**Hand-over after the visit: power unit for two induction melting furnaces**

The customer is a steel foundry that pours from two induction furnaces in turn. Their old supply is worn out. They need one cabinet that takes the mains and feeds both coils. We expect to sell 60 a year to foundries like this.

**What it must do**
- Deliver at least 400 kW in all, split freely. One furnace melts while the other holds, and either may take the full power.
- Feed the existing coils: 0.4 mH, 1,000 A and 2,500 V at about 1 kHz.
- Let one furnace be locked off for relining while the other melts.
- Trip when metal nears a coil. Each furnace has a probe in its lining.

**What it connects to**
- Mains: 415 V, 50 Hz, three phases, 800 A feeder. Single-core cables come from overhead.
- Each furnace: two leads about 50 mm across and two 20 mm hoses, arriving at the back.
- Pump station: deionised water, 150 L/min at 3.5 bar, up to 32 °C, DN40 PN16 flanges at the back.

**Limits**
- 3,300 mm wide, 1,500 mm deep and 2,700 mm high over everything.
- 2,500 kg dry, which is the crane's limit.
- Machines stand at both ends, so service is from front and back only.
- Foundry air up to 40 °C with conducting dust, and hosing down: IP65.
- IEC 60204-1: stored charge under 60 V within 5 s of switching off. ISO 13850: the emergency stop 0.6 to 1.7 m above the floor.

**Who makes it**
A furnace and switchgear builder with sheet-metal, welding, coating, machining and wiring shops. Its suppliers offer castings, forgings, mouldings, extrusions, rubber, plating, windings, circuit boards and standard electrical gear.

## Design

**Two furnaces on one feeder**

I start from the coils, because they can't change. At 1 kHz a 0.4 mH coil has 2.5 ohms, so 1,000 A puts 2,500 V across it. Most of that is reactive and must come from capacitors beside it.

A parallel capacitor bank would put the coil's 3.5 kV peak on the electronic switches, so three or more 1,200 V modules would have to share it in series. With the bank in series, the switches carry the full 1,000 A but see only the DC voltage. I take series. Four 16 uF water-cooled capacitors make 64 uF, and 1/(2π√(0.4 mH × 64 uF)) is 995 Hz. Each carries 250 A at 2,500 V, or 625 kvar, against its 900.

Rectified 415 V gives 1.35 × 415 = 560 V DC. A full bridge makes 0.9 × 560 = 504 V of it, so 1,000 A could carry 504 kW. I rate the unit at 450 kW. With losses and a margin I allow 465 kW of DC, which is 830 A, and the mains then gives 0.8165 × 830 = 678 A.

One inverter with a changeover switch can't melt and hold at once. Two complete converters can, but the second needs another centre bay. At 942 mm that makes the cabinet 3,892 mm wide, over the 3,300 limit, and the feeder could run only one of them at full power anyway. So one rectifier feeds two inverters, each rated for everything. Frequency sets each furnace's share.

The cabinet follows from this: a centre bay for mains, rectifier and controls, and on each side an inverter above its capacitors. The heavy pieces, the reactor and the furnace capacitors, stand on the floor or just above it. Mains cables enter a box on the roof. Its top is glass laminate, because steel between single-core cables would heat.

**Carrying the current**

Six disc thyristors sit in three stacks between water-cooled copper blocks. Each stack is clamped to 20 kN by four insulated M10 bolts through disc springs, which keep the force up as the stack warms and settles.

The reactor smooths the DC. It has one 14-turn coil for each side on a common core of 120 x 160 mm, with four 3 mm gaps. At 830 A the core sees μ0 × 14 × 830 / 0.012 = 1.2 T, and the inductance is 14 × 1.2 × 0.0192 / 830 = 0.4 mH. The coils are copper tube, 16 x 3 mm, with water inside: 123 mm² carries up to 830 A, far too much for air cooling.

Each inverter has four half-bridge modules, two in parallel for each leg. The peak of 1,414 A halves to 707 A a module, against 900. They sit on an aluminium cold plate, joined to 9 mF of film capacitors by a laminated bus.

Straight copper bars are 40 x 10 mm for mains and 50 x 10 mm for DC: 1.7 A/mm² in the full section, which air can cool. At 1 kHz current keeps to the copper's surface, and the 80 x 10 mm output bars lose an estimated 97 W/m. Soldered water tubes carry that off. Both leads of a furnace leave by one mouth in an aluminium hood, so no metal rings a single lead.

Breaker, fuses and inverters hang on 20 mm glass-laminate panels. A steel plate would be easier to thread, but in each side bay one output bar passes through the panel alone and would heat steel round it. The panels are 800 mm wide and pass through door openings of at least 814 mm.

**Heat and dust in a closed box**

Vents are out with conducting dust and IP65. I estimate 9 kW of losses. The skins have about 17 m², and at 5.5 W/m²K the air inside would run 96 K above the room, so water takes the heat at its source. About 1.6 kW still reaches the air. Through the skins alone that is 17 K over a 40 °C foundry, or 57 °C. Two fans and a finned coil of 150 W/K hold the air about 11 K above the water instead: 43 °C when the water comes in at 32 °C.

Two stainless headers, 60 mm square, serve ten branches. At 150 L/min through a 54 mm bore the water moves at 0.86 m/s. Small orifices in nine of them share it out, and each of the ten returns has a flow switch. The floor has one opening, a self-closing drain, because a hose will fail one day. Equipment bolts into tapped bars above the floor, never through it.

Each main door shuts on a collar round its opening, which squeezes 8 mm foam to 5.5 mm, or 31%.

**Keeping people safe**

No transformer parts the coils from the mains. That saves mass, but a lining leak must be caught. Each probe feeds a detector through 100 kilohms, so even 2,500 V drives only 25 mA. Its contact trips the breaker without the PLC. So do the emergency stop and the four main door switches.

When the breaker opens, a contactor in each side bay puts 47 ohms across the 9 mF. From 560 V to 60 V takes 0.42 s × ln(9.3) = 0.94 s.

Each inverter board sits in a steel tub in its tall door, behind a small door of its own, so a fitter can reach it without opening the power bay.

**Making sixty a year**

Sixty cabinets don't repay large press tools or castings. Sheet parts are laser cut, folded and welded, and the body is powder coated in one piece. Frame tubes and most straight bars are sawn and drilled; cranked bars are cut from copper plate or bent. Laminate sheet is routed. Water blocks are milled, and their seats lapped. Switchgear, semiconductors, capacitors, latches, instruments and most hose fittings are bought.

The order is: weld and coat the body; bolt in the reactor and air cooler; hang the incomer panel; fit the rectifier and its bars; then capacitors, inverters and output bars in each side bay. Headers and hoses, roof box and control gear follow, then the doors and rear covers.

**Against the brief**

- 400 kW, any split: rated 450 kW; to be tested on load.
- Coils: met by calculation, 995 Hz and 2,500 V.
- Feeder: met, 678 A of 800.
- Water: flanges fit; the sharing between branches is to be tested at 150 L/min.
- Leads and hoses: met. The split sleeves take 28 to 54 mm and the grommets 20 mm hoses.
- Size: met, 2,950 x 1,333 x 2,404 mm over knobs, hoods and glands, against 3,300 x 1,500 x 2,700.
- Mass: met on an estimate of 2,000 kg. Four lifting hooks take about 4.9 kN each if a spreader shares it evenly. A stiff cabinet can also hang on two of them, and it may turn out heavier, so each hook is sized for the crane's limit, 2,500 × 9.81 / 2 = 12.3 kN. Its beak is 25 mm thick and 24 mm deep. The sling pulls 12.5 mm out from the stem and bends it to 64 MPa, inside the usual quarter of the steel's 360 MPa; a beak of 15 x 19.5 mm would reach 161 MPa. The weld runs all round, 4 mm at the throat, and sees 37 MPa. Before the first lift each hook is still to be proof-loaded to 1.5 times its share, 18.4 kN.
- Service from front and back: met, though the open right door reaches about 250 mm past the end, in the front aisle.
- One furnace locked off: each side has an isolator that takes a padlock; running with one side dead is to be tested. The isolator is behind a tall door, so setting the lock stops both furnaces for a moment. That stays open: the foundry has yet to say whether it can live with the stop, and if not, the isolator needs a lockable handle outside the door.
- Lining trip: to be tested.
- IP65 and 40 °C: to be tested. With only its handle to hold a 1,650 mm edge, a tall door would have a corner 879 mm from the latch, free to lift off its foam. So a keyed quarter-turn lock 50 mm from each end of that edge pulls the corners in, and the longest stretch between latches is 829 mm. The corners are still where I'd look first for a leak.
- 60 V in 5 s: the DC side takes 0.94 s from 560 V, and 1.1 s from the 800 V to which it may rise. The furnace capacitors have their own resistors, whose value is still to be fixed with the supplier: to bring 16 uF from 3.5 kV to 60 V in 5 s unaided, each must be 76 kilohms or less. Then they are to be tested. If a discharge contactor fails, a 10 kilohm resistor needs 200 s, so fitters wait five minutes and prove dead.
- Emergency stop: met, at 1,101 mm, between 600 and 1,700.

The control door opens only 90 degrees, to clear the right door. The PLC program and the boards' firmware are still to be written.

design.py (build123d, millimetres) builds the pieces and their assembly, and ends with product, the parts list, where each made piece names the folder of its shop programs. Its other words: bodies: what moves as one, the first standing still; joins: how the copies of a body hold; joints: a tree, each at 0 in the pose drawn; stops: copies that meet at the end of a range; loops: pins that close a linkage; followers: pushed along until they touch; cables: drawn only; order: each copy with the way it comes from, and how far; show: about six seconds of the product at work; stands: false if it is held, hung or bolted down; mounted: what a wall, door or bench holds; window: a spring in windows of both bodies; yearly: how many are made in a year; spec: the ratings, loads, sizes and flows of such a product; drives: what moves each axis; harnesses: wires and cables with their ends, holds and runs, cut to length. Part 1 of 12:

FILE: design.py
"""Power unit for two induction melting furnaces: 450 kW, 415 V in, 1 kHz out."""

import math
from collections import namedtuple

from build123d import *

# x runs to the right from the cabinet's middle, y back from the front skin, z up from the floor.
# Doors, panels and what they carry are drawn lying flat: x to the right, y up, z toward the operator.

# ---- Base and body
WIDTH, DEPTH, BODY_H, SKIN = 2950, 1000, 1800, 3
BASE_H, BASE_W, BASE_T = 75, 40, 5
TOP, FLOOR, MID_Z = BASE_H + BODY_H, BASE_H + SKIN, BASE_H + BODY_H / 2
FOOT_X, FOOT_W, FOOT_D, FOOT_T, GUSSET_T = 1322, 112, 45, 12, 8
HOOK_X, HOOK_T = 1450, 25
BAY_X = 952
EDGE_BREAK = 0.5  # at 45 degrees, on cut edges that a hand meets, where the piece is too large to tumble
TUBE, TUBE_T, TAPPED_TUBE_T, ANGLE, ANGLE_T = 50, 3, 6, 50, 10  # frame sections
PLINTH_W, PLINTH_T = 40, 12  # tapped bars on the floor, so that no bolt pierces it
DECK = FLOOR + PLINTH_T
CORNER_X, MULLION_X = WIDTH / 2 - SKIN - TUBE / 2, 471  # posts
POST_H, TIE_L = BODY_H - 2 * SKIN - TUBE, DEPTH - 2 * SKIN - 2 * TUBE
SIDE_TIE_Z, GEAR_TIE_Z, TIE_HOLE_Y = (660, 1250), (1070, 1730), (110, 470)
PLUG_WELD_D, PLUG_WELD_Y = 12, (120, 375, 625, 880)  # floor to bearers
DRAIN_AT, DRAIN_BORE, SEAL_HOLE = (0, 185), 50, 60  # under the headers' plugs; it passes a lost hose's 60 L/min at 37 of head
OUTFALL_D, OUTFALLS = 25, [(35 * k, 20) for k in range(-2, 3)]  # through the rear channel
SEAL_T, SEALED = 12, 8  # foam under screwed covers, free and squeezed; the covers seat on metal outside it
SEAL_SINK = 2.5  # all foam is drawn at its free thickness, reaching into what squeezes it
RIM_W, SEAL_PLAY = 20, 1  # the tapped rims that they seat on

# ---- Doors
SHEET, BEND_R = 2, 2
FACE_Y, DOOR_D = -25, 22
TALL, SHORT, INSET = (880, 1650), (860, 785), (630, 1400)
CONTROL_Z, LOWER_Z = MID_Z + (TALL[1] - SHORT[1]) / 2, MID_Z - (TALL[1] - SHORT[1]) / 2
LAP, COLLAR_H = 20, 17.5  # a door's lap over its opening, and the collar that it seals on
GASKET_W, GASKET_T = 14, 8  # foam, squeezed to 5.5
INSET_D, INSET_GAP = 18, 3
REBATE_D, TUB_LAP, TUB_BACK = 24, 23, 100  # board compartment in each tall door
TUB = (INSET[0] - 2 * TUB_LAP, INSET[1] - 2 * TUB_LAP)
TUB_RIM = -FACE_Y - COLLAR_H
PLATE_T, TUB_PLATE, TUB_PLATE_Y = 4, (330, 330), 310  # plates tapped M4; the one behind each tub
PIVOT_IN, BUSH_D, BUSH_L = 9, 14, 20  # inset door pivots
PIVOT_X = INSET[0] / 2 - PIVOT_IN
HINGE_Z, HINGE_OUT, HINGE_Y = (300, 750, 1200, 1650), 16, -19
LEAF_H, KNUCKLE_R, PIN_D, PIN_BORE, WASHER_T = 50, 7, 8, 8.2, 1
PIN_HEAD, PIN_TIP, CLIP_GROOVE = (12, 2), 4, (6, 0.8, 0.2)  # groove for a DIN 6799 clip of 6
O_RING, O_RING_GROOVE, O_RING_DOWN = (5.5, 1.5), (5.8, 2), 5  # on each pivot pin, squeezed 20%
LEAD_IN_ANGLE, LEAD_IN_L, LEAD_IN_R = 20, 1.5, 0.3  # for that ring, in the boss's mouth, ISO 3601-2
LEAD_IN_D = PIN_BORE + 2 * LEAD_IN_L * math.tan(math.radians(LEAD_IN_ANGLE))
HINGE_PIN_L, HINGE_PLAY, HINGE_BORE, KNURL_L = 100, 0.5, 8.3, 20  # the knurl passes the door's knuckle and is driven into the frame's
KNURL_D = 8.05  # its crests stand at 8.2
KNUCKLE_BACK, PIVOT_WASHER_D = 13, 12
LINER_D, INSET_LINER_X, LOWER_LINER_X = 20, (-245, 280), (-275, 395)  # second skins
STUD_UP, STUD_IN, FRAME_STUD_IN = 90, 70, 120  # earth studs, from the top hinge
INSET_STUD, SASH_STUD, RECESS_STUD = (240, 50), (279.5, 30), (296, 60)
DOOR_SWING, CONTROL_SWING, INSET_SWING, WINDOW_SWING = 110, 90, 100, 150  # the control door stops clear of the right door
TAB, TAB_ROOT, TAB_EYE, FRAME_TAB_Y = (24, 60, 6), (120, 15), 50, -12
STAY_ON_DOOR = (-200, FACE_Y + SHEET + TAB_EYE - HINGE_Y)  # from the hinge axis
STAY_ON_FRAME = (-330, FRAME_TAB_Y + TAB_EYE - HINGE_Y)
STAY_ON_INSET, STAY_ON_TUB = (-110, SHEET + TAB_EYE - PIVOT_IN), (-400, TUB_BACK - SHEET - BEND_R - TAB_EYE - PIVOT_IN)  # from the pivots
STAY_W, STAY_T, SHOULDER_L, SHOULDER_THREAD, TALL_BRACKET_X, CONTROL_BRACKET_X = 22, 3, 3.8, 9, (-110, 35), (-60, 145)
WAVE_WASHER = (8.4, 16, 0.5)  # DIN 137, squeezed from 1.6 to 0.8: it drags on the stay with about 50 N, which is 7 N m at the open door
STAY_DROP = LAP + SKIN + TAB[2] + SHOULDER_L  # from a main door's top edge to its stay's seat
INSET_STAY_Z = MID_Z + TUB[1] / 2 - SHEET - TAB[2] - SHOULDER_L
SWITCH_IN, SWITCH_H, SWITCH_HOLES = 130, 16, [(-10, 40), (10, 40)]  # door switches

# ---- Handles and locks: x, z on their door
TALL_HANDLE, INSET_HANDLE, LOWER_HANDLE = (-389, 1029), (-272, 1029), (-367, 598)
HANDLE_W, HANDLE_L, HANDLE_TOP, HANDLE_T = 28, 156, 25, 13
HANDLE_SCREWS = [(0, -35), (0, -115)]
CAM_GRIP, CAM_T, CAM_L, SPINDLE = SKIN - FACE_Y, 5, 55, 8
LOCKS, LATCH = [(-376, 1750), (-376, 1062)], (-327, 1548)
TALL_LOCKS = [(-386, 1750), (-386, 200)]  # they pull in the corners of the tall doors
PULL_AT, PULL_SPAN, PULL_H, PULL_D, PULL_R = (-381, 1405), 88, 30, 8, 12

# ---- Window and screen: x, z
WINDOW_AT, WINDOW, SIGHT, WINDOW_GAP = (-40, 1548), (618, 354), (542, 284), 1.5
RECESS, RECESS_D = (WINDOW[0] + 2 * WINDOW_GAP, WINDOW[1] + 2 * WINDOW_GAP), 45
LEDGE_W, LEDGE_DEEP, WINDOW_FOAM = 9, 5.5, 5
PANE, PANE_T = (576, 314), 4
LATCH_CLEARANCE = 26  # round the latch's nut
PANE_SCREWS = [(x, y) for x in (-240, 0, 240) for y in (-149, 149)] + [(x, y) for x in (-280, 280) for y in (-110, 110)]
BUTT_X, BUTT_Y, BUTT_L, BUTT_W, BUTT_R = (WINDOW[0] + WINDOW_GAP) / 2, (-80, 80), 55, 20, 5
BUTT_SCREWS = [(13, -15), (13, 15)]
LEGEND = (560, 320)
SCREEN_DROP, SCREEN, SCREEN_CUT = 16, (272, 190), (258, 176)
LAMP_BOARDS, LAMP_BOARD, LAMP_BOARD_HOLES = [(-219, 31), (219, 31)], (97, 184), (85, 170)
LED_X, LED_PITCH, LED_COUNT, LED_HOLE = -24.5, 13, 14, 5.5
BOARD_T, BOARD_HOLE, LAMP_SPACER, PILLAR_H = 1.6, 3.2, 6, 10

# ---- Instruments and buttons: x, z
METERS, METER, METER_CUT = [(-322, 1271), (322, 1271)], (104, 104, 15), (92, 92)  # IEC 61554 cutout
DISPLAYS, DISPLAY, DISPLAY_CUT = [(-103, 1292), (103, 1292)], (88, 45, 6), (68, 33)
MONITORS, MONITOR, MONITOR_CUT = [(350, 1635), (350, 1502)], (48, 48, 7), (45, 45)
ROTARY_AT, ROTARY = (350, 1420), 64
FIELD_X, BUTTON_PITCH, ROW_Z, BUTTON_HOLE, LAMP_HOLE = 17, 69, (1225, 1162, 1101), 22.5, 16.2  # IEC 60947-5-1
ROW_A = [((k - 2.5) * BUTTON_PITCH, ROW_Z[0]) for k in range(6)]
ROW_B, ROW_C = ([(FIELD_X + (k - 3) * BUTTON_PITCH, z) for k in range(7)] for z in ROW_Z[1:])
PILOTS = ROW_A[2::3]
SELECTORS = [at for at in ROW_A if at not in PILOTS]
STOP_AT, STOP_PLATE_D = ROW_C[4], 68
DIALS, DIAL_D, DIAL_T, DIAL_SWEEP, DIAL_TICKS = [(FIELD_X - 310, 1134), (FIELD_X + 310, 1134)], 104, 1.5, 300, 21
TICK_R, TICK = 44, (10, 1.5, 0.3)
TAG, TAG_T, SIGN = (36, 13), 1, (140, 180)
SIGN_BREAK = 0.3  # round the warning plate's face

# ---- Roof box
BOX, BOX_Y = (410, 340, 492), 432
LID_T = 5
BOX_T, BOX_POST, BOX_FRAME_T = 4, 25, 8
CAGE, BOX_POST_L = (BOX[0] - 2 * BOX_T, BOX[1] - 2 * BOX_T), BOX[2] - BOX_FRAME_T
BOX_FRONT_SCREWS = [(x, z) for x in (-191, 191) for z in (43, 260, 477)]
BOX_SIDE_SCREWS = [(y, z) for y in (-151, 151) for z in (68, 477)]
BOX_FRAME_SCREWS = (CAGE[0] - BOX_POST, CAGE[1] - BOX_POST)  # over the posts, which close the holes
BAR_PLATE, BAR_PLATE_SCREWS, ROOF_OPENING = (270, 96, 15), (226, 74), (250, 50)
GLAND_Y, EARTH_GLAND = 480, (-135, 530)

# ---- Rear
COVER, COVER_Z, COVER_RIM, COVER_OPENING = 820, 1415, 810, 740
COVER_SCREWS = [(i * (COVER_RIM - RIM_W) / 2, j * (COVER_RIM - RIM_W) / 2) for i in (-1, 0, 1) for j in (-1, 0, 1) if i or j]
COVER_PINS, COVER_PIN = [(x, (COVER_RIM - RIM_W) / 2) for x in (-200, 200)], (6, 25)  # it hangs on these while its screws are out
COVER_GRIPS, GRIP_SPAN, GRIP_H, GRIP_D, GRIP_R = [(-250, 0), (250, 0)], 130, 55, 10, 20
FIELD_SOCKETS = [(x, 940) for x in (280, 330, 380)]  # left furnace, right furnace, pump station
PROBE_SOCKETS = [(x, 940) for x in (120, 180)]  # leak probes of the left and the right furnace
EARTH_PAD, EARTH_PAD_AT, EARTH_PAD_IN, EARTH_PAD_BOLTS, EARTH_PAD_DEEP = (130, 40, 40), (-300, 940), 15, [(-45, 0), (45, 0)], 28
HOOD, HOOD_T, HOOD_Z, HOOD_FLANGE = (250, 150, 250), 5, 880, (320, 240)  # 130 of room behind the palms for the lugs
HOOD_SCREWS = (HOOD_FLANGE[0] - RIM_W, HOOD_FLANGE[1] - RIM_W)
OUTLET_OPENING, BUSHING_T, HOOD_FOAM, HOOD_SEALED = (250, 170), 8, 5, 3.5
HOOD_RIM_T = BUSHING_T + 2 * HOOD_SEALED
CLEAT, CLEAT_BOLTS, SLEEVE_D = (HOOD[0] - 2 * HOOD_T - 0.5, HOOD[1] / 2 - HOOD_T, 30), [(-105, 0), (105, 0)], 60  # half of the leads' clamp
HOSE_ENTRIES, HOSE_ENTRY_D = [(-20, -45), (20, -45)], 30  # for the water of the two cooled leads

# ---- Carriers of live parts
PANEL_Y, PANEL_T, PANEL_W, PANEL_TOP = 560, 20, 800, 1760
CENTRE_PANEL_Z, SIDE_PANEL_Z = 1090, 700  # lower edges
UPRIGHT_X, UPRIGHT_Y, HANG_Z = 375, PANEL_Y + PANEL_T, 1730  # the panels hang by keyholes on their top bolts
SHELF_BOLTS, CENTRE_BOLTS, SIDE_BOLTS, HANG_BOLTS = ([(x, z) for x in (-UPRIGHT_X, UPRIGHT_X) for z in levels] for levels in ((725, 765), (1120,), (765, 1400), (HANG_Z,)))
FLOAT_HOLE, KEYHOLE_D, KEYHOLE_DROP = 14, 28, 30  # M10 with 2 of float each way, for the weldment's tolerance
SLING_D, SLING_X, SHELF_SLING_X = 30, 295, 360  # the panels go in on a stacker's lifting pins, the shelf on shackles
LOW_STANDOFF, HIGH_STANDOFF = 50, 100
BAR_T, BAR_R, AC_W, DC_W, OUT_W, BAR_HOLE = 10, 12, 40, 50, 80, 13.5  # DIN 43673 laps
AC_Y, BUS_Y = PANEL_Y - LOW_STANDOFF, PANEL_Y - HIGH_STANDOFF  # backs of the bars

# ---- Incomer and rectifier
BREAKER_Z, BREAKER, POLE_PITCH, BREAKER_PAD, BREAKER_SCREWS = 1560, (210, 280, 105), 70, 165, (70, 244)
PALM_TOP, LINE_CT_Z, FUSE_Z, FUSE_SPAN, BLADE_T = 2150, 1288, 1185, 110, 6
FIRING_AT, ARRESTER_AT, SHORT_RAIL_L, SHORT_RAIL_SCREWS = (-215, 1550), (200, 1712), 100, [(-40, 0), (40, 0)]
SHROUD, SHROUD_T, SHROUD_LIP, SHROUD_Z, SHROUD_SCREWS = (214, 160, 104), 3, 21, 1782, [(-120, 1730), (120, 1730)]
SHROUD_NOTCH = (190, 52)
LEAD_SLOT, LEAD_SLOT_Z = (8, 92), 1775  # in the shroud's side, too narrow for a finger
TAP_D, TAP_H, LINE_TAP_Z, DC_TAP_X = 22, 36, 1815, 305  # fuse holders screwed into the bars
CORE_CT_H, CORE_CT_WINDOW, CORE_CT_LEAD = 40, (200, 40), (118, 0)
TRANSFORMER_AT, TRANSFORMER_SCREWS = (235, 1580), (90, 136)
SYNC_AT, SYNC, EAR_SCREWS, STRIP_H = (220, 1435), (96, 56, 75), [(-58, 0), (58, 0)], 12
SNUBBER_X, SNUBBER_SCREWS = -75, [(0, -52), (0, 52)]
STACK_X, STACK_Y = (-240, 0, 240), 420
SHELF_Z, SHELF_D, SHELF_LEG, SHELF_T = 800, 220, 100, 10
END_PLATE, STACK_RODS, STACK_BOLTS = (140, 110, 20), (108, 80), [(0, -38), (0, 38)]
BLOCK_W, BLOCK_H, BLOCK_NOSE, BLOCK_BOLT = 80, 30, 80, 10
BLOCK_PAD, BLOCK_BORE, PORT_DEEP, NOSE_DEEP, LUG_Y, LUG_DEEP = (56, 1), 15, 14, 17, -60, 10
DOWEL_HOLE, DOWEL_DEEP = 3.2, 4  # in a water block
SPACER_D, SPACER_SEAT, SPIGOT_D, SPIGOT_H, SPRING_BORE, GUIDE_H = 70, (56.4, 0.8), 20, 5, 36, 32
ROD_L, ROD_SLEEVE = 250, (13, 232)  # insulated tie bolts
DISC_D, DISC_H, POLE_D, POLE_PIN, SPACER_H, PAD_H, SPRING_H = 75, 26, 47, (3, 3.5), 25, 14, 4.4
BLOCK_Z = [SHELF_Z + END_PLATE[2] + SPACER_H + BLOCK_H / 2 + k * (BLOCK_H + DISC_H) for k in range(3)]  # plus, phase, minus
G38, G38_PITCH, G12, G12_PITCH, R112, R112_PITCH = 16.66, 1.337, 20.96, 1.814, 47.8, 2.309  # ISO 228 and ISO 7 threads
RECTIFIER_Y = STACK_Y - BLOCK_NOSE  # backs of its DC bars
UNION_H, UNION_CLIP = 44, 32
PLUS_Y, PLUS_Z, PLUS_STANDOFF_X = UPRIGHT_Y - SHELF_T - LOW_STANDOFF, 735, 250
SHELF_NOTCH, STACK_ELBOW_DIP = (90, 35), 40  # the stacks' hoses slope forward past the shelf's corners
STACK_HOSE_RISE = 380  # their supply hoses stay upright so far, to pass over the returns from the left bay
DETECTOR_AT, DETECTOR, DETECTOR_INPUTS, DETECTOR_BUSHING = (220, 1290), (96, 150, 70), (-25, 25), 25  # behind the panel

# ---- DC isolators: an enclosed switch-disconnector of two poles in each side bay
LINK_X, CRANK_X, MINUS_POLE_X, PLUS_POLE_X, PLUS_LINK_X, PLUS_JOG_Z = 365, 470, 580, 655, 605, 880
ISOLATOR_CASE, ISOLATOR_PAD, ISOLATOR_SCREWS, ISOLATOR_FOOT = (134, 140, 130), 100, (90, 110), 87
ISOLATOR_LEVER, ISOLATOR_SHAFT, PAD_COVER = 125, 12, (68, 20, 2)
ISOLATOR_X, ISOLATOR_Z = (MINUS_POLE_X + PLUS_POLE_X) / 2, BLOCK_Z[2] + ISOLATOR_PAD
RISER_Z, RISER_SEAT_Z = ISOLATOR_Z + ISOLATOR_PAD, 1600

# ---- Reactor: a coil of 14 turns for each side bay, on 120 x 160 with four gaps of 3; 0.4 mH and 1.2 T at 830 A in all
# The leakage between the coils, over 40 uH, parts the two link banks: they ring below 400 Hz, far under the bridges' ripple
REACTOR_Y, CORE, LEG_X, LEG_H, CORE_GAP, LAMINATION = 545, (120, 160), 110, 296, 3, 0.5
WINDOW_H = LEG_H + 2 * CORE_GAP
COIL_Z = DECK + CORE[0] + WINDOW_H / 2
FORMER, FORMER_R, FORMER_T, COUPLING_T = (134, 172), 21, 3, 1
TURNS, TURN_CLIMB, CONDUCTOR_D, CONDUCTOR_T = 14, 7, 16, 3
COIL_X, COIL_Y, COIL_R = (size + FORMER_T + CONDUCTOR_D / 2 for size in (FORMER[0] / 2, FORMER[1] / 2 + COUPLING_T, FORMER_R))  # the tube's middle line
TURN_Z = [(2 * k + 1 - TURNS) * COIL_X * math.tan(math.radians(TURN_CLIMB)) for k in range(TURNS)]
COMB_W, COMB_T, COMB_FOOT = 28, 20, 14
CLAMP_L, CLAMP_W, CLAMP_T, CLAMP_HOLE_Y = 520, 50, 10, 30
CROSS_BOLT_X, TIE_ROD_X, REACTOR_FOOT_X = 190, 235, 120
TERMINAL, TERMINAL_BOLT, TERMINAL_PORT_Y, SOCKET_L, SOCKET_D = (40, 60, 60), 13, 6, 14, 16.1
TERMINAL_DEEP, TERMINAL_WELL = 17.5, 36
TERMINAL_Y = RECTIFIER_Y - BAR_T + TERMINAL[1] / 2
LEAD_END = TERMINAL_Y + TERMINAL[1] / 2 - SOCKET_L - REACTOR_Y

# ---- Inverters: x from the bay's middle
CELL_PITCH, CAP, CAP_Z, CAP_POLE = 122, (240, 276, 104), 1528, 25
CAP_STUDS, CAP_STUD_L, NUT_WELL = [(0, -90), (0, 90)], 16, (32, PANEL_T - 4)
CELL_X = [(k - 1.5) * CELL_PITCH for k in range(4)]
LINK_CAPS = [(x, CAP_Z) for x in (-CELL_PITCH, CELL_PITCH)]
CAP_CELLS = [(x, CAP_Z + row * CELL_PITCH / 2) for row in (1, -1) for x in CELL_X]  # each has a pair of terminals
MODULE_Z, MODULE, MODULE_SCREWS = 1270, (89, 172, 38), [(i * 73 / 2, 39 * k) for i in (-1, 1) for k in range(-2, 3)]  # PrimePACK 2 base
MODULE_MINUS, MODULE_PLUS, MODULE_AC = 62, 24, [(-19, -30), (19, -30)]
DRIVER_Y, DRIVER_SEAT = -68, 16
PLUS_POLES = [(x, z - CAP_POLE) for x, z in CAP_CELLS] + [(x, MODULE_Z + MODULE_PLUS) for x in CELL_X]
MINUS_POLES = [(x, z + CAP_POLE) for x, z in CAP_CELLS] + [(x, MODULE_Z + MODULE_MINUS) for x in CELL_X]
AC_POLES = [(x + u, MODULE_Z + v) for x in CELL_X for u, v in MODULE_AC]
CHOPPER_PLUS, CHOPPER_MINUS = PLUS_POLES[2], MINUS_POLES[2]
COLD_PLATE, COLD_BOLTS, COLD_TUBE_D, COLD_TUBE_T, COLD_TUBE_R, COLD_TUBE_OUT = (540, 180, 22), (506, 150), 14, 1.5, 58, 20  # the tube runs between the modules' screws
SOLDER_SOCKET = 12
BUS_W, BUS_Z, BUS_T, FILM_T, PLUS_TAB_Z, MINUS_TAB_Z = 490, (1272, 1680), 3, 1, 1475, 1645  # the bus ends 30 under the lifting holes
POLE_PAD, PALM_PAD, GLUE_LINE = 22, 38, 0.1
BLEEDER_AT, BLEEDER, BLEEDER_SCREWS = (-180, 995), (165, 60, 30), [(-75, 0), (75, 0)]  # 31 W in free air; backs up the discharge resistor
DISCHARGE_AT, CONTACTOR_AT, CONTACTOR, CONTACTOR_POLE, CONTACTOR_SCREWS = (-180, 915), (-150, 1070), (40, 50), 9, [(-28, 0), (28, 0)]  # 47 ohms on 9 mF: under 60 V in 1 s
FEEDBACK_AT, FEEDBACK, FEEDBACK_HOLE = (195, 1020), (96, 80, 70), (235, 915)
CHOPPER_AT, CHOPPER, CHOPPER_SCREWS = (60, 1722), (108, 60, 30), [(-47, 0), (47, 0)]
CHOPPER_FUSE, LEAD_H = (30, 80), 18  # a fuse's holder; the resistors' leads above the panel
DUMP_AT, DUMP, DUMP_SCREWS = (-130, CHOPPER_AT[1]), (200, 60, 30), [(-92, 0), (92, 0)]

# ---- Tank banks and outputs
CAN, CAN_X, CAN_Y = (140, 440, 420), (-255, -85, 85, 255), PANEL_Y + PANEL_T / 2
CAN_FOOT_Y, BUSHING_Y, BUSHING_H, CAN_PIPES, CAN_STUB, CAN_CLIP = 243, 165, 70, (180, 360), 40, 26
SEAT_W, SEAT_T, SEAT_Z, SEAT_FRONT, SEAT_BACK, SEAT_BEARER_X = 660, 4, 175, 275, 228, 170  # the cans' deck lies 2 over the door's sill
CAN_FOOT, KEEPER_H = (60, 3), 25
STRAP_Z, STRAP_W, STRAP_T, STRAP_BOLT_Z = SEAT_Z + CAN[2] + BUSHING_H, 70, 3, 750
TANK_BUS, TANK_BUS_Z, TANK_LAP_Z, TANK_STANDOFF_X = (580, 150), 795, 845, (265, 200)
OUT_X, OUT_Z, OUT_END, OUT_BOLT, RETURN_SEAT_Z, RETURN_LAP_Z, OUT_CT_Z = 60, 905, 1105, 20, 950, 995, 1080
PRESSURE_PLATE = (76, 36, 12)
# At 1 kHz the 80 x 10 bars lose 97 W/m; tubes soldered on them keep every part, and the palms, within 30 K of the water
BAR_TUBE_R, FEED_TUBE_Z, BAR_PORT_Y, OUTPUT_TUBE_Y, RETURN_TUBE_Y = 2 * COLD_TUBE_D, (870, 1205), (850, 955), 755, 520
RETURN_WINDOW = (168, 32)  # passes the return bar with its tube and tails

# ---- Water
HEADER, HEADER_T, HEADER_L, FEED_X, FEED_HOLE = 60, 3, 730, 310, 40
SUPPLY_AT, RETURN_AT = (140, 215), (230, 285)  # y, z
NIPPLE_X, NIPPLE_D, NIPPLE_BORE, NECK_H = [50 * (k - 4.5) for k in range(10)], 18, 9, 28
PORT_BAR, FLOW_SWITCH, LEAK_AT, LEAK_SENSOR = (500, 30, 15), (28, 28, 40), (100, 85), (50, 30, 20)
BARB_D, BARB_L, BARB_PITCH, BARB_DEEP, HOSE_D = 14, 32, 7, 0.7, 20
HOSE_BEND, HOSE_HOLE, HOSE_LOOP = 10, HOSE_D + 3, 420  # least radius in diameters; the depth of a hanging loop
ELBOW_DROP, LONG_DROP, SOLDER_DROP, CAN_DROP = 55, 95, 30, 18  # from an elbow's seat to its tail
COIL_ELBOW_TURNS, CAN_ELBOW_TURNS = (0, 280, 180, 195), (-40, 0, 180, 220)
ORIFICE, INVERTER_ORIFICE, COOLER_ORIFICE, ORIFICE_L = 4, 5, 5, 8
CLEAT_T, CLEAT_SCREW_Z = 10, (490, 700)
TANK_HOSE_AT, INVERTER_HOSE_AT = [(115, 502), (125, 570), (230, 615), (230, 690)], (140, 690)  # y, z in the cleat; the nearest can first
GAP_CLIP_AT, GAP_CLIP_REACH = (UPRIGHT_Y + 30, 620), (BAY_X - PANEL_W) / 2  # y, z, midway between two bays' uprights
PIPE_D, PIPE_T, PIPE_END, THREAD_END_L, PIPE_THREAD_L, PIPE_END_BORE, PIPE_LEAD = 48.3, 3.2, 1065, 50, 24, 39, 1.5  # DN40
VALVE_L, VALVE_SOCKET, VALVE_BORE, BALL_D, BALL_Z, STEM_D, NECK_TOP, LEVER_H, LEVER_L = 98, 20, 38, 62, 35, 14, 62, 100, 160  # from the pipe's end
FLANGE_Y = PIPE_END + VALVE_L + 12
BOSS_D, BOSS_H = 30, 22
STAND_T, STAND_SCREWS = 4, [(25, 135), (25, 235)]

# ---- Air cooler: the cabinet is sealed, so the 1.6 kW that bars, fuses and core give to its air go to the water
FAN_Z, FAN_X, FAN, FAN_BORE, FAN_HUB, FAN_SCREWS = 940, 120, (225, 225, 80), 212, 92, (170, 170)
FAN_PLATE, FAN_PLATE_BOLTS = (PANEL_W, 260), (2 * UPRIGHT_X, 190)
GUARD_SLOT, GUARD_R, GUARD_SPOKE, SPOKES = 8, range(56, 101, 11), 8, 3
COOLER, PLENUM_D, FIN_D, FIN_PITCH, PASSES, PASS_PITCH = (480, 240), 30, 60, 6, 5, 48
COOLER_Y, COOLER_STUB, TAPPING_R = UPRIGHT_Y + FAN[2] + PLENUM_D + FIN_D / 2, 70, 19  # its tube, and the nipples set into the pipes

# ---- Control gear
GEAR_PLATE, GEAR_AT = (400, 690), (290, 1400)  # y, z on the right partition
RAIL_L, DUCT, RAIL_SCREWS = 320, (40, 60), [(-150, 0), (150, 0)]
GEAR_RAILS, GEAR_DUCTS, EDGE_U = (190, -20, -210), (300, 80, -120, -300), (RAIL_L + DUCT[0]) / 2
TIER_H, TOP_TIER_H, TIER_PITCH = 28, 50, 12  # the rail devices' terminals above the plate
TUB_BOARD_Y, TUB_RAIL_Y, TUB_RAIL_START, TUB_DUCT_Y, TUB_GROMMET, GROMMET_HOLE = 400, 160, -120, 270, (230, 270), 40
TRUNK, SLOT_PITCH, SLOT_W = (30, 40), 20, 8
LONG_TRUNK, FRONT_TRUNK, EDGE_TRUNK, MEDIUM_TRUNK, SHORT_TRUNK, FRAME_TRUNK = 780, 680, 640, 560, 400, 320  # each ends a cable's bend short of the next
DUCTS = {"Wire duct": (RAIL_L, DUCT), "Edge trunking": (EDGE_TRUNK, DUCT), "Long trunking": (LONG_TRUNK, TRUNK), "Front trunking": (FRONT_TRUNK, TRUNK),
         "Medium trunking": (MEDIUM_TRUNK, TRUNK), "Short trunking": (SHORT_TRUNK, TRUNK), "Frame trunking": (FRAME_TRUNK, TRUNK)}
CROSS_TRUNK_Z, SIDE_TRUNK_X, BAY_TRUNK_X, BAY_TRUNK_Z = 1340, 340, 30, 1130
TIE_TRUNK_Y, MULLION_TRUNK_Z = 325, 590
CORNER_TRUNK_X, CORNER_TRUNK_Z = CORNER_X - (TUBE - TRUNK[0]) / 2, 1560
EARTH_BLOCK, EARTH_BLOCK_X, EARTH_BLOCK_SCREWS = (100, 20, 36), 265, [(-42, 0), (42, 0)]  # on the middle rail, outward of each side bay's middle
EARTH_BAR_X, EARTH_BAR_L, EARTH_BAR_SCREWS, EARTH_RISER_X, EARTH_LEAD_X = 80, 620, [(-180, 0), (295, 0)], -150, -205
EARTH_BAR_Z, EARTH_RISER_Y = FLOOR + POST_H - TUBE / 2, UPRIGHT_Y - BAR_T

# ---- Cable ties: each goes through a pair of holes or slots, or round a bar
TIE_HOLE, TIE_SLOT, TIE_SPAN, TIE_TAB_W, TIE_TAB_END = 7, (4, 8), 16, 30, 18
GATE_RISER_X, GATE_RISER_TIE_Z, GATE_TRUNK_Z, GATE_CROSS_X, FAN_LEAD_Z = 65, (1230, 1135), 1285, -40, 1110  # on the incomer panel
GATE_TRUNK_TIES, GATE_FAN_TIES = [(x, GATE_TRUNK_Z) for x in (-120, 130)], [(-105, 1395)]
FAN_TIES, DETECTOR_TIES = [(x, FAN_LEAD_Z) for x in (285, 165, -60)], [(305, z) for z in (1185, 1310)]
EARTH_LEAD_TIES = [(EARTH_LEAD_X, z) for z in (1655, 1425, 1185)]
COOLER_LIP, PROBE_TIE_X = 24, (160, 210)  # on the top flange of the cooler's casing
CHOPPER_TIES, DISCHARGE_TIES = [(338, z) for z in (1220, 1450, 1680)], [(-235, 1072), (-120, 1040)]  # on an inverter panel
EARTH_DROP_TIES, EARTH_PASS_TIE, RESISTOR_EARTH_TIE, EARTH_RUN_Z = [(EARTH_BLOCK_X, z) for z in (1620, 1480)], (290, 1270), (-60, 1050), 1160
EARTH_RUN_TIES, CAP_EARTH_TIE = [(x, EARTH_RUN_Z) for x in (-200, 10, 200)], (-12, 1678)
TUB_RUN_Y, TUB_DROP_TIE, BOND_RUN_TIES, BOND_DROP_TIE = 60, (TUB_GROMMET[0], 120), [(-70, 25), (110, 25)], (150, -10)  # on a tub's floor
TUB_RUN_TIES = [(x, TUB_RUN_Y) for x in (165, 80)]
LOOP_R, TUB_LOOP_Y, TUB_LOOP_OUT, DOOR_LOOPS = 9, 190, 37, (1050, 620)  # a tall door's loom: its tie behind the tub, its slack on the left and the right
BRACKET_X, BRACKET_L, BRACKET_OUT, BRACKET_T, BRACKET_Z = 404, 95, 52, 3, (1700, 1140)  # its tie on the hinge post, which the panel clears on its way in
LACING_X, LACING_Y, LACING_T, LACING_W, LACING_ARM_W, LACING_FOOT_Z, LACING_TOPS = 255, 40, 3, 20, 12, 1085, (1410, 1685)  # on the control door
LACING_ARMS, LACING_TAB_X = ((ROW_Z[1] + ROW_Z[2]) / 2, 1258, 1375), LACING_X - LACING_W / 2 - LACING_T - 1
SIGNAL_LOOP_Z, MAINS_LOOP_Z, LOOP_Y, LOOP_H, TOP_TABS, TOP_TAB_H = 1425, 1645, 128, 44, (-178, -70), 70  # tie tabs of that frame and of the gear plate
GEAR_TAB_OUT = [size / 2 + 2 * PLATE_T + 1 for size in GEAR_PLATE]
LOOP_U, LOOP_SEAT_H = GEAR_TAB_OUT[0] + 24, LOOP_H - 10

# ---- Boards: size, pillars, and the middle of each plug
PLUG_H = {3.81: 13.6, 5.08: 16.2}  # by pitch: where the wires enter, above the board
LAMP_PLUGS = {"in": (18, -62), "out": (18, 62)}
FIRING_BOARD = (180, 180)
FIRING_PILLARS = [(x, y) for x in (-84, 0, 84) for y in (-84, 84)] + [(-84, 0)]
GATE_PLUGS = [(28 * (k - 2.5), -80) for k in range(6)]
FIRING_PLUGS = {"control": (-80, 57), "link": (-80, 16), "sync": (-44, 80), "current": (44, 80)}
INVERTER_BOARD = (200, 130)
INVERTER_PILLARS = [(x, y) for x in (-94, 0, 94) for y in (-59, 59)]
INVERTER_PLUGS = {"supply": (-80, -56), "control": (-40, -56), "drivers": (20, -56), "current": (60, -56), "voltage": (80, -56)}

CUT, THROUGH, ORIGIN = Mode.SUBTRACT, 4000, [(0, 0)]
PITCH = {3: 0.5, 4: 0.7, 5: 0.8, 6: 1, 8: 1.25, 10: 1.5, 12: 1.75, 14: 2, G38: G38_PITCH, G12: G12_PITCH}
TAP_DRILL = {3: 2.5, 4: 3.3, 5: 4.2, 6: 5, 8: 6.8, 10: 8.5, 12: 10.2, G38: 15, G12: 19}


# ======== Features. A span is (from, to) along the plane's normal, or one number: so long, about the plane.


def corners(size, about=(0, 0)):
    return [(about[0] + i * size[0] / 2, about[1] + j * size[1] / 2) for i in (-1, 1) for j in (-1, 1)]


def shifted(spots, by):
    return [(x + by[0], y + by[1]) for x, y in spots]


def grown(size, by):
    return (size[0] + 2 * by, size[1] + 2 * by)


def ends(span):
    return span if isinstance(span, tuple) else (-span / 2, span / 2)


def slab(size, span, at=ORIGIN, r=0, plane=Plane.XY, mode=Mode.ADD):
    """Extrudes a rectangle, with corners of radius r, at each spot."""
    low, high = ends(span)
    with BuildSketch(plane.offset(low)) as sketch:
        with Locations(*at):
            RectangleRounded(size[0], size[1], r) if r else Rectangle(size[0], size[1])
    extrude(sketch.sketch, high - low, dir=plane.z_dir, mode=mode)


def disc(d, span, at=ORIGIN, plane=Plane.XY, mode=Mode.ADD):
    low, high = ends(span)
    with BuildSketch(plane.offset(low)) as sketch:
        with Locations(*at):
            Circle(d / 2)
    extrude(sketch.sketch, high - low, dir=plane.z_dir, mode=mode)


def hexagon(across_flats, span, mode=Mode.ADD):
    with BuildSketch(Plane.XY.offset(span[0])) as sketch:
        RegularPolygon(across_flats / 2, 6, major_radius=False)
    extrude(sketch.sketch, span[1] - span[0], dir=(0, 0, 1), mode=mode)


def holes(d, at=ORIGIN, span=THROUGH, plane=Plane.XY):
    disc(d, span, at, plane, CUT)


def drilled(d, depth, mouth, way):
    """A blind hole that ends in the drill's point."""
    outline = [(0, 0), (d / 2, 0), (d / 2, depth), (0, depth + 0.3 * d)]
    revolve(Plane(mouth, z_dir=way) * contour(outline, Plane.XZ), Axis(mouth, way), mode=CUT)


def tapped(d, depth, mouth, way):
    """A blind thread, drilled two pitches deeper."""
    holes(d, span=(0, depth), plane=Plane(mouth, z_dir=way))
    drilled(TAP_DRILL[d], depth + 2 * PITCH[d], mouth, way)


def cutout(size, at=ORIGIN, r=0, span=THROUGH, plane=Plane.XY):
    slab(size, span, at, r, plane, CUT)


def top_face(piece):
    return piece.faces().filter_by(Plane.XY).sort_by(Axis.Z)[-1]


def contour(points, plane):
    """A closed outline through (u, v) or (u, v, corner radius)."""
    with BuildSketch(plane) as sketch:
        with BuildLine():
            Polyline(*[p[:2] for p in points], close=True)
        make_face()
        for u, v, r in [p for p in points if len(p) == 3]:
            fillet(sketch.vertices().sort_by_distance((u, v, 0))[0], r)
    return sketch.sketch


def prism(points, span, plane=Plane.XY, mode=Mode.ADD):
    low, high = ends(span)
    extrude(contour(points, plane.offset(low)), high - low, dir=plane.z_dir, mode=mode)


def turned(points, mode=Mode.ADD):
    """Revolves an outline of (radius, z) about z."""
    revolve(contour(points, Plane.XZ), Axis.Z, mode=mode)


def folded(path, t, r, span, plane=Plane.XY):
    """Sheet of thickness t along a middle line with square bends of inside radius r."""
    ways = [(Vector(*b) - Vector(*a)).normalized() for a, b in zip(path, path[1:])]
    left, right = [], []
    for (u, v), before, after in zip(path, ways[:1] + ways, ways + ways[-1:]):
        turn = round(before.cross(after).Z)
        across = (before + after if turn else before) * (t / 2)
        for side, edge in ((1, left), (-1, right)):
            edge.append((u - side * across.Y, v + side * across.X) + ((r if turn == side else r + t,) if turn else ()))
    prism(left + right[::-1], span, plane)


def pan(size, depth):
    """A tray with its outer face on z = 0 and four flanges to z = depth; the upright flanges lap the level ones."""
    # the corners are welded shut and dressed before coating; they are drawn as folded
    (w, h), way, bend = size, math.copysign(1, depth), SHEET + BEND_R
    for across, along, plane in ((w, h, Plane.XZ), (h, w, Plane.YZ)):
        edge = (across - SHEET) / 2
        folded([(-edge, depth), (-edge, way * SHEET / 2), (edge, way * SHEET / 2), (edge, depth)], SHEET, BEND_R, along - 2 * bend, plane)
    flat = tuple(sorted((way * bend, depth)))
    slab((SHEET, h), flat, [(i * (w - SHEET) / 2, 0) for i in (-1, 1)])
    slab((w - 2 * SHEET - 1, SHEET), flat, [(0, j * (h - SHEET) / 2) for j in (-1, 1)])


def box_tube(side, wall, span, plane=Plane.XY):
    slab((side, side), span, r=2 * wall, plane=plane)
    cutout((side - 2 * wall, side - 2 * wall), r=wall, plane=plane)


def channel(width, height, wall, length):
    """Along x, its back on y = 0, standing on z = 0."""
    prism([(0, 0), (width, 0), (width, wall), (wall, wall), (wall, height - wall), (width, height - wall), (width, height), (0, height)], length, Plane.YZ)


def angle(leg, wall, length):
    """Upright, its heel on the z axis."""
    prism([(0, 0), (leg, 0), (leg, wall), (wall, wall), (wall, leg), (0, leg)], (0, length))


def border(outer, width, span, r=0):
    slab(outer, span, r=r)
    cutout(grown(outer, -width), r=max(r - width, 0))


def tie_pairs(upright=(), level=()):
    """The spots on both sides of each upright and each level bundle."""
    return [spot for s in (-1, 1) for spot in shifted(upright, (s * TIE_SPAN / 2, 0)) + shifted(level, (0, s * TIE_SPAN / 2))]


def tie_saddle(seat, t):
    """A tab's end, slotted for a tie. The bundle lies on the seat along its x, and both edges that it crosses are folded away from it."""
    half, wing = TIE_TAB_W / 2 + 2 * t, 6 * t
    folded([(-half, -wing), (-half, -t / 2), (half, -t / 2), (half, -wing)], t, t, 2 * TIE_TAB_END, Plane(seat.origin, seat.x_dir, -seat.y_dir))
    cutout(TIE_SLOT[::-1], tie_pairs(level=ORIGIN), 1, (-t, 0), seat)


def tie_tab(root, face, t, level, y, reach):
    """A tab at y that runs along x from root, on a sheet whose middle is at z = level, and is folded square, to pass a bundle at z = reach. face: the fold's middle."""
    folded([(root, level), (face, level), (face, reach - TIE_TAB_END)], t, t, TIE_TAB_W, Plane.XZ.offset(-y))
    tie_saddle(Plane((face + t / 2, y, reach), (0, 1, 0), (1, 0, 0)), t)

def hanging_holes(foot_z):
    """A panel's keyholes and sling holes."""
    holes(KEYHOLE_D, shifted(HANG_BOLTS, (0, -foot_z - KEYHOLE_DROP)))
    holes(SLING_D, [(x, PANEL_TOP - foot_z - 35) for x in (-SLING_X, SLING_X)])
    with BuildSketch() as slots:
        with Locations(*shifted(HANG_BOLTS, (0, 5.5 - foot_z - KEYHOLE_DROP / 2))):
            SlotOverall(KEYHOLE_DROP, FLOAT_HOLE, rotation=90)
    extrude(slots.sketch, -PANEL_T, mode=CUT)


# ======== Base, frame and skins

REACTOR_BOLTS = corners((2 * REACTOR_FOOT_X, CORE[1] + 2 * CLAMP_HOLE_Y), (0, REACTOR_Y))
BEARER_X = sorted(s * x for s in (-1, 1) for x in (REACTOR_FOOT_X, MULLION_X, BAY_X - SEAT_BEARER_X, BAY_X + SEAT_BEARER_X))
STAND_X = (-HEADER_L / 2 - STAND_T, HEADER_L / 2)
STAND_BOLTS = [(x + u, v) for x in STAND_X for u, v in STAND_SCREWS]
PIPE_PORTS = [(-FEED_X, SUPPLY_AT[1]), (FEED_X, RETURN_AT[1])]


def mitred_channel(length):
    with BuildPart() as piece:
        channel(BASE_W, BASE_H, BASE_T, length)
        prism([(-length / 2, 0), (length / 2, 0), (length / 2 - BASE_W, BASE_W), (BASE_W - length / 2, BASE_W)], THROUGH, mode=Mode.INTERSECT)
    return piece.part


def make_base_channel():
    return mitred_channel(WIDTH)


def make_rear_channel():
    with BuildPart() as piece:
        add(mitred_channel(WIDTH))
        holes(OUTFALL_D, OUTFALLS, plane=Plane.XZ)
        chamfer(piece.edges().filter_by(GeomType.CIRCLE).group_by(Axis.Y)[0], EDGE_BREAK)
    return piece.part


def make_base_end():
    return mitred_channel(DEPTH)


def make_base_bearer():
    with BuildPart() as piece:
        channel(BASE_W, BASE_H, BASE_T, DEPTH - 2 * BASE_W)
    return piece.part


def make_anchor_foot():
    with BuildPart() as piece:
        slab((FOOT_W, FOOT_D), (0, FOOT_T), [(0, -FOOT_D / 2)])
        holes(18, [(0, -FOOT_D / 2)])  # for an M16 anchor
    return piece.part


def make_foot_gusset():
    with BuildPart() as piece:
        prism([(0, 0), (0, 60), (-6, 60), (2 - FOOT_D, 5), (2 - FOOT_D, 0)], GUSSET_T, Plane.YZ)
    return piece.part


def make_lifting_lug():
    """A sling's eye goes under its beak. Welded all round, 4 at the throat."""
    with BuildPart() as piece:
        prism([(0, 6), (0, 68), (-60, 68, 6), (-60, 15, 3), (-51, 15, 3), (-43, 44, 10), (-18, 44, 10), (-15, 6, 3)], HOOK_T, Plane.YZ)
    return piece.part


def make_floor_plate():
    with BuildPart() as piece:
        slab(grown((WIDTH, DEPTH), -SKIN), (0, SKIN))
        holes(PLUG_WELD_D, [(x, y - DEPTH / 2) for x in BEARER_X for y in PLUG_WELD_Y])  # filled by the plug welds; drawn as cut
        holes(SEAL_HOLE, shifted([DRAIN_AT], (0, -DEPTH / 2)))
    return piece.part


def plinth(thread, bolts):
    """A flat bar along y under a row of bolts."""
    levels = sorted({y for _, y in bolts})
    with BuildPart() as piece:
        slab((PLINTH_W, levels[1] - levels[0] + 50), (0, PLINTH_T), [(0, sum(levels) / 2)])
        holes(thread, [(0, y) for y in levels])
    return piece.part


def make_reactor_plinth():  # M10
    return plinth(10, REACTOR_BOLTS)


def make_header_plinth():  # M6
    return plinth(6, STAND_BOLTS)


def make_frame_post():
    with BuildPart() as piece:
        box_tube(TUBE, TUBE_T, (0, POST_H))
        holes(5, [(0, TUBE)], (0, TUBE), Plane.YZ)  # vent
    return piece.part


def make_front_mullion():
    with BuildPart() as piece:
        box_tube(TUBE, TAPPED_TUBE_T, (0, POST_H))
        holes(6, [(0, z - FLOOR) for z in CLEAT_SCREW_Z], (0, TUBE), Plane.YZ)  # M6, also vents
    return piece.part


def vented_tube(length):
    with BuildPart() as piece:
        box_tube(TUBE, TUBE_T, length, Plane.YZ)
        holes(5, span=(-TUBE, 0))
    return piece.part


def make_frame_rail():
    return vented_tube(WIDTH - 2 * SKIN)


def make_frame_tie():
    return vented_tube(TIE_L)


def make_frame_transom():
    return vented_tube(2 * MULLION_X - TUBE)


def make_middle_rail():
    with BuildPart() as piece:
        box_tube(TUBE, TAPPED_TUBE_T, WIDTH - 2 * SKIN, Plane.YZ)
        holes(6, shifted(EARTH_BAR_SCREWS, (EARTH_BAR_X, 0)), (0, TUBE), Plane.XZ)  # M6, also vents
        holes(6, [spot for s in (-1, 1) for spot in shifted(EARTH_BLOCK_SCREWS, (s * (BAY_X + EARTH_BLOCK_X), 0))], (0, TUBE), Plane.XZ)  # M6
        holes(12, [(EARTH_RISER_X, 0), (EARTH_LEAD_X, 0)], (0, TUBE), Plane.XZ)  # clear the earth bar's bolts
    return piece.part


def make_gear_tie():
    with BuildPart() as piece:
        box_tube(TUBE, TAPPED_TUBE_T, TIE_L, Plane.XZ)
        holes(6, [(y - DEPTH / 2, 0) for y in TIE_HOLE_Y], (-TUBE, 0), Plane.YZ)  # M6, also vents
    return piece.part


def make_panel_upright():
    levels = sorted({z for _, z in SHELF_BOLTS + CENTRE_BOLTS + SIDE_BOLTS + HANG_BOLTS + corners(FAN_PLATE_BOLTS, (0, FAN_Z))})
    with BuildPart() as piece:
        angle(ANGLE, ANGLE_T, POST_H - TUBE)
        holes(10, [(ANGLE / 2, z - FLOOR) for z in levels], plane=Plane.XZ)  # M10
        holes(18, [(ANGLE / 2, RISER_SEAT_Z - FLOOR)], plane=Plane.XZ)  # clears a standoff's stud
        holes(8, shifted([GAP_CLIP_AT], (-UPRIGHT_Y, -FLOOR)), plane=Plane.YZ)  # M8
    return piece.part


def make_loom_bracket():  # takes the pull of a tall door's loom; origin at its heel, on the plane of the post's back
    mid = BRACKET_T / 2
    with BuildPart() as piece:
        folded([(BRACKET_L, mid), (mid, mid), (mid, BRACKET_OUT + TIE_TAB_END)], BRACKET_T, BRACKET_T, TIE_TAB_W)
        cutout(TIE_SLOT, tie_pairs([(BRACKET_OUT, 0)]), 1, plane=Plane.YZ)
    return piece.part


def make_front_skin():
    with BuildPart() as piece:
        slab((WIDTH, BODY_H), (-SKIN, 0))
        chamfer(top_face(piece).edges().sort_by(Axis.Y)[1:], EDGE_BREAK)  # the lower edge stands on the base
        cutout(grown(TALL, -LAP), [(-BAY_X, 0), (BAY_X, 0)], 2 * SKIN)
        cutout(grown(SHORT, -LAP), [(0, CONTROL_Z - MID_Z), (0, LOWER_Z - MID_Z)], 2 * SKIN)
    return piece.part


def make_rear_skin():
    covers = [(x, COVER_Z - MID_Z) for x in (-BAY_X, 0, BAY_X)]
    hoods = [(x, HOOD_Z - MID_Z) for x in (-BAY_X, BAY_X)]
    with BuildPart() as piece:
        slab((WIDTH, BODY_H), (0, SKIN))
        chamfer(piece.edges().group_by(Axis.Z)[0].sort_by(Axis.Y)[1:], EDGE_BREAK)  # the lower edge stands on the base
        cutout((COVER_OPENING, COVER_OPENING), covers, 10)
        cutout(OUTLET_OPENING, hoods, 10)
        holes(SEAL_HOLE, shifted(PIPE_PORTS, (0, -MID_Z)))
        holes(LAMP_HOLE, shifted(FIELD_SOCKETS + PROBE_SOCKETS, (0, -MID_Z)))
        cutout(grown(EARTH_PAD, 0.25), shifted([EARTH_PAD_AT], (0, 0.25 - MID_Z)))
    return piece.part


def make_earth_pad():
    """Welded through the rear skin and left bare. Each furnace's earth lead is bolted on outside, the lead to the earth bar inside."""
    with BuildPart() as piece:
        slab(EARTH_PAD, (0, EARTH_PAD[2]))
        tapped(12, EARTH_PAD_DEEP, (0, 0, 0), (0, 0, 1))
        for x, y in EARTH_PAD_BOLTS:
            tapped(12, EARTH_PAD_DEEP, (x, y, EARTH_PAD[2]), (0, 0, -1))
    return piece.part


def make_side_skin():
    with BuildPart() as piece:
        slab((DEPTH - 2 * SKIN, BODY_H), (-SKIN, 0))
        chamfer(top_face(piece).edges().sort_by(Axis.Y)[-1], EDGE_BREAK)  # the other edges butt on skins and base
    return piece.part


def make_roof_plate():
    bars = (0, AC_Y - BAR_T / 2 - DEPTH / 2)
    with BuildPart() as piece:
        slab(grown((WIDTH, DEPTH), -SKIN), (-SKIN, 0))
        cutout(ROOF_OPENING, [bars], 10)
        cutout(grown((AC_W, BAR_T), 1.5), [(EARTH_RISER_X, EARTH_RISER_Y - BAR_T / 2 - DEPTH / 2)], 2)
        holes(6.6, corners(BAR_PLATE_SCREWS, bars))
    return piece.part


def collar_half(door):
    x, y = (size / 2 - LAP - SKIN / 2 for size in door)
    with BuildPart() as piece:
        folded([(-x, 0), (-x, y), (x, y), (x, 0)], SKIN, SKIN, (-SKIN, COLLAR_H))
    return piece.part


def make_tall_collar():
    return collar_half(TALL)


def make_short_collar():
    return collar_half(SHORT)


def tapped_rim(size, thickness, screws):
    """Stops a cover at its gasket's squeeze. The skin under it closes its holes."""
    with BuildPart() as piece:
        border(size, RIM_W, (0, thickness), 8)
        holes(6, screws)  # M6
    return piece.part


def foam_ring(room, thickness):
    with BuildPart() as piece:
        border(grown(room, -SEAL_PLAY), GASKET_W, (0, thickness), 2)
    return piece.part


def make_cover_rim():
    return tapped_rim((COVER_RIM, COVER_RIM), SEALED, COVER_SCREWS)


def make_rear_cover():
    with BuildPart() as piece:
        pan((COVER, COVER), 1 - SEALED - SHEET)
        holes(7, COVER_SCREWS + COVER_PINS)
    return piece.part


GRIP_CORNERS = [(0, -GRIP_SPAN / 2, 0), (0, -GRIP_SPAN / 2, GRIP_H), (0, GRIP_SPAN / 2, GRIP_H), (0, GRIP_SPAN / 2, 0)]


def make_cover_handle():
    with BuildPart() as piece:
        with BuildLine():
            FilletPolyline(*GRIP_CORNERS, radius=GRIP_R)
        with BuildSketch():
            with Locations(GRIP_CORNERS[0]):
                Circle(GRIP_D / 2)
        sweep()
    return piece.part


def make_cover_gasket():
    return foam_ring(grown((COVER_RIM, COVER_RIM), -RIM_W), SEAL_T)


def make_output_hood():
    """Aluminium box tube. Both leads pass through its one mouth, so no metal rings a single conductor; it slides back over them for bolting."""
    with BuildPart() as piece:
        border(HOOD, HOOD_T, (0, HOOD[2]))
        holes(9, shifted(CLEAT_BOLTS, (0, HOOD[2] - CLEAT[2] / 2)), (-THROUGH, 0), Plane.XZ)
    return piece.part


def lead_cleat(height):
    """Origin between the leads, on the parting face."""
    slab((CLEAT[0], abs(height)), CLEAT[2], [(0, height / 2)], 1)
    holes(SLEEVE_D, [(-OUT_X, 0), (OUT_X, 0)])


def make_upper_cleat():
    with BuildPart() as piece:
        lead_cleat(CLEAT[1])
        holes(9, CLEAT_BOLTS, plane=Plane.XZ)
    return piece.part


def make_lower_cleat():
    with BuildPart() as piece:
        lead_cleat(0.5 - CLEAT[1])
        holes(HOSE_ENTRY_D, HOSE_ENTRIES)
        for x, _ in CLEAT_BOLTS:
            tapped(8, 28, (x, 0, 0), (0, -1, 0))
    return piece.part


def make_hood_rim():
    return tapped_rim(HOOD_FLANGE, HOOD_RIM_T, corners(HOOD_SCREWS))


def make_hood_flange():
    with BuildPart() as piece:
        slab(HOOD_FLANGE, (0, HOOD_T), r=8)
        chamfer(top_face(piece).edges(), EDGE_BREAK)
        cutout((HOOD[0] - 2 * HOOD_T, OUTLET_OPENING[1] - 2 * (OUT_Z - HOOD_Z)), [(0, OUT_Z - HOOD_Z)], 3)
        holes(6.6, corners(HOOD_SCREWS))
    return piece.part


def make_hood_gasket():
    return foam_ring(grown(HOOD_FLANGE, -RIM_W), HOOD_FOAM)


def make_bushing_plate():  # lies in the rim between two gaskets
    with BuildPart() as piece:
        slab(grown(HOOD_FLANGE, -RIM_W - SEAL_PLAY / 2), (0, BUSHING_T), r=2)
        cutout((OUT_W + 4, BAR_T + 1), [(x, OUT_Z - HOOD_Z) for x in (-OUT_X, OUT_X)], 3)
    return piece.part


# ======== Roof box

MAINS_GLANDS = [(k * POLE_PITCH, GLAND_Y) for k in (-1, 0, 1)]
FRONT_LAND, SIDE_LAND = ((width - 2 * BOX_POST, BOX_POST_L) for width in CAGE)


def make_box_frame():
    with BuildPart() as piece:
        border(CAGE, BOX_POST, (0, BOX_FRAME_T))
        holes(6, corners(BOX_FRAME_SCREWS))  # M6
    return piece.part


def make_box_post_left():  # its outer edge on the z axis
    with BuildPart() as piece:
        slab((BOX_POST, BOX_POST), (0, BOX_POST_L), [(BOX_POST / 2, BOX_POST / 2)])
        for x, z in BOX_FRONT_SCREWS[:3]:
            tapped(6, 7.5, (CAGE[0] / 2 + x, 0, z), (0, 1, 0))
        for y, z in BOX_SIDE_SCREWS[:2]:
            tapped(6, 7.5, (0, CAGE[1] / 2 + y, z), (1, 0, 0))
    return piece.part


def make_box_post_right():
    return mirror(make_box_post_left(), Plane.YZ)


def box_land(size):
    """Stands back between two posts and carries a panel's gasket."""
    with BuildPart() as piece:
        slab(size, (-SKIN, 0))
        cutout(grown(size, -RIM_W), r=10)
    return piece.part


def make_box_front_land():
    return box_land(FRONT_LAND)


def make_box_side_land():
    return box_land(SIDE_LAND)


def box_panel(width, screws):
    with BuildPart() as piece:
        slab((width, BOX[2]), (-BOX_T, 0), [(0, BOX[2] / 2)])
        holes(6.6, screws)
    return piece.part


def make_box_front():
    with BuildPart() as piece:
        add(box_panel(BOX[0], BOX_FRONT_SCREWS))
        chamfer(top_face(piece).edges().filter_by(Axis.Y), EDGE_BREAK)  # the box's upright corners
    return piece.part


def make_box_side():
    return box_panel(CAGE[1], BOX_SIDE_SCREWS)


def make_box_front_gasket():
    return foam_ring(FRONT_LAND, SEAL_T)


def make_box_side_gasket():
    return foam_ring(SIDE_LAND, SEAL_T)


def make_gland_plate():
    """Laminate, so that the single-core mains cables heat no steel between them."""
    with BuildPart() as piece:
        slab(BOX, (0, LID_T), r=2)
        holes(6.6, corners(BOX_FRAME_SCREWS))
        holes(50.5, shifted(MAINS_GLANDS + [EARTH_GLAND], (0, -BOX_Y)))  # M50 glands
    return piece.part
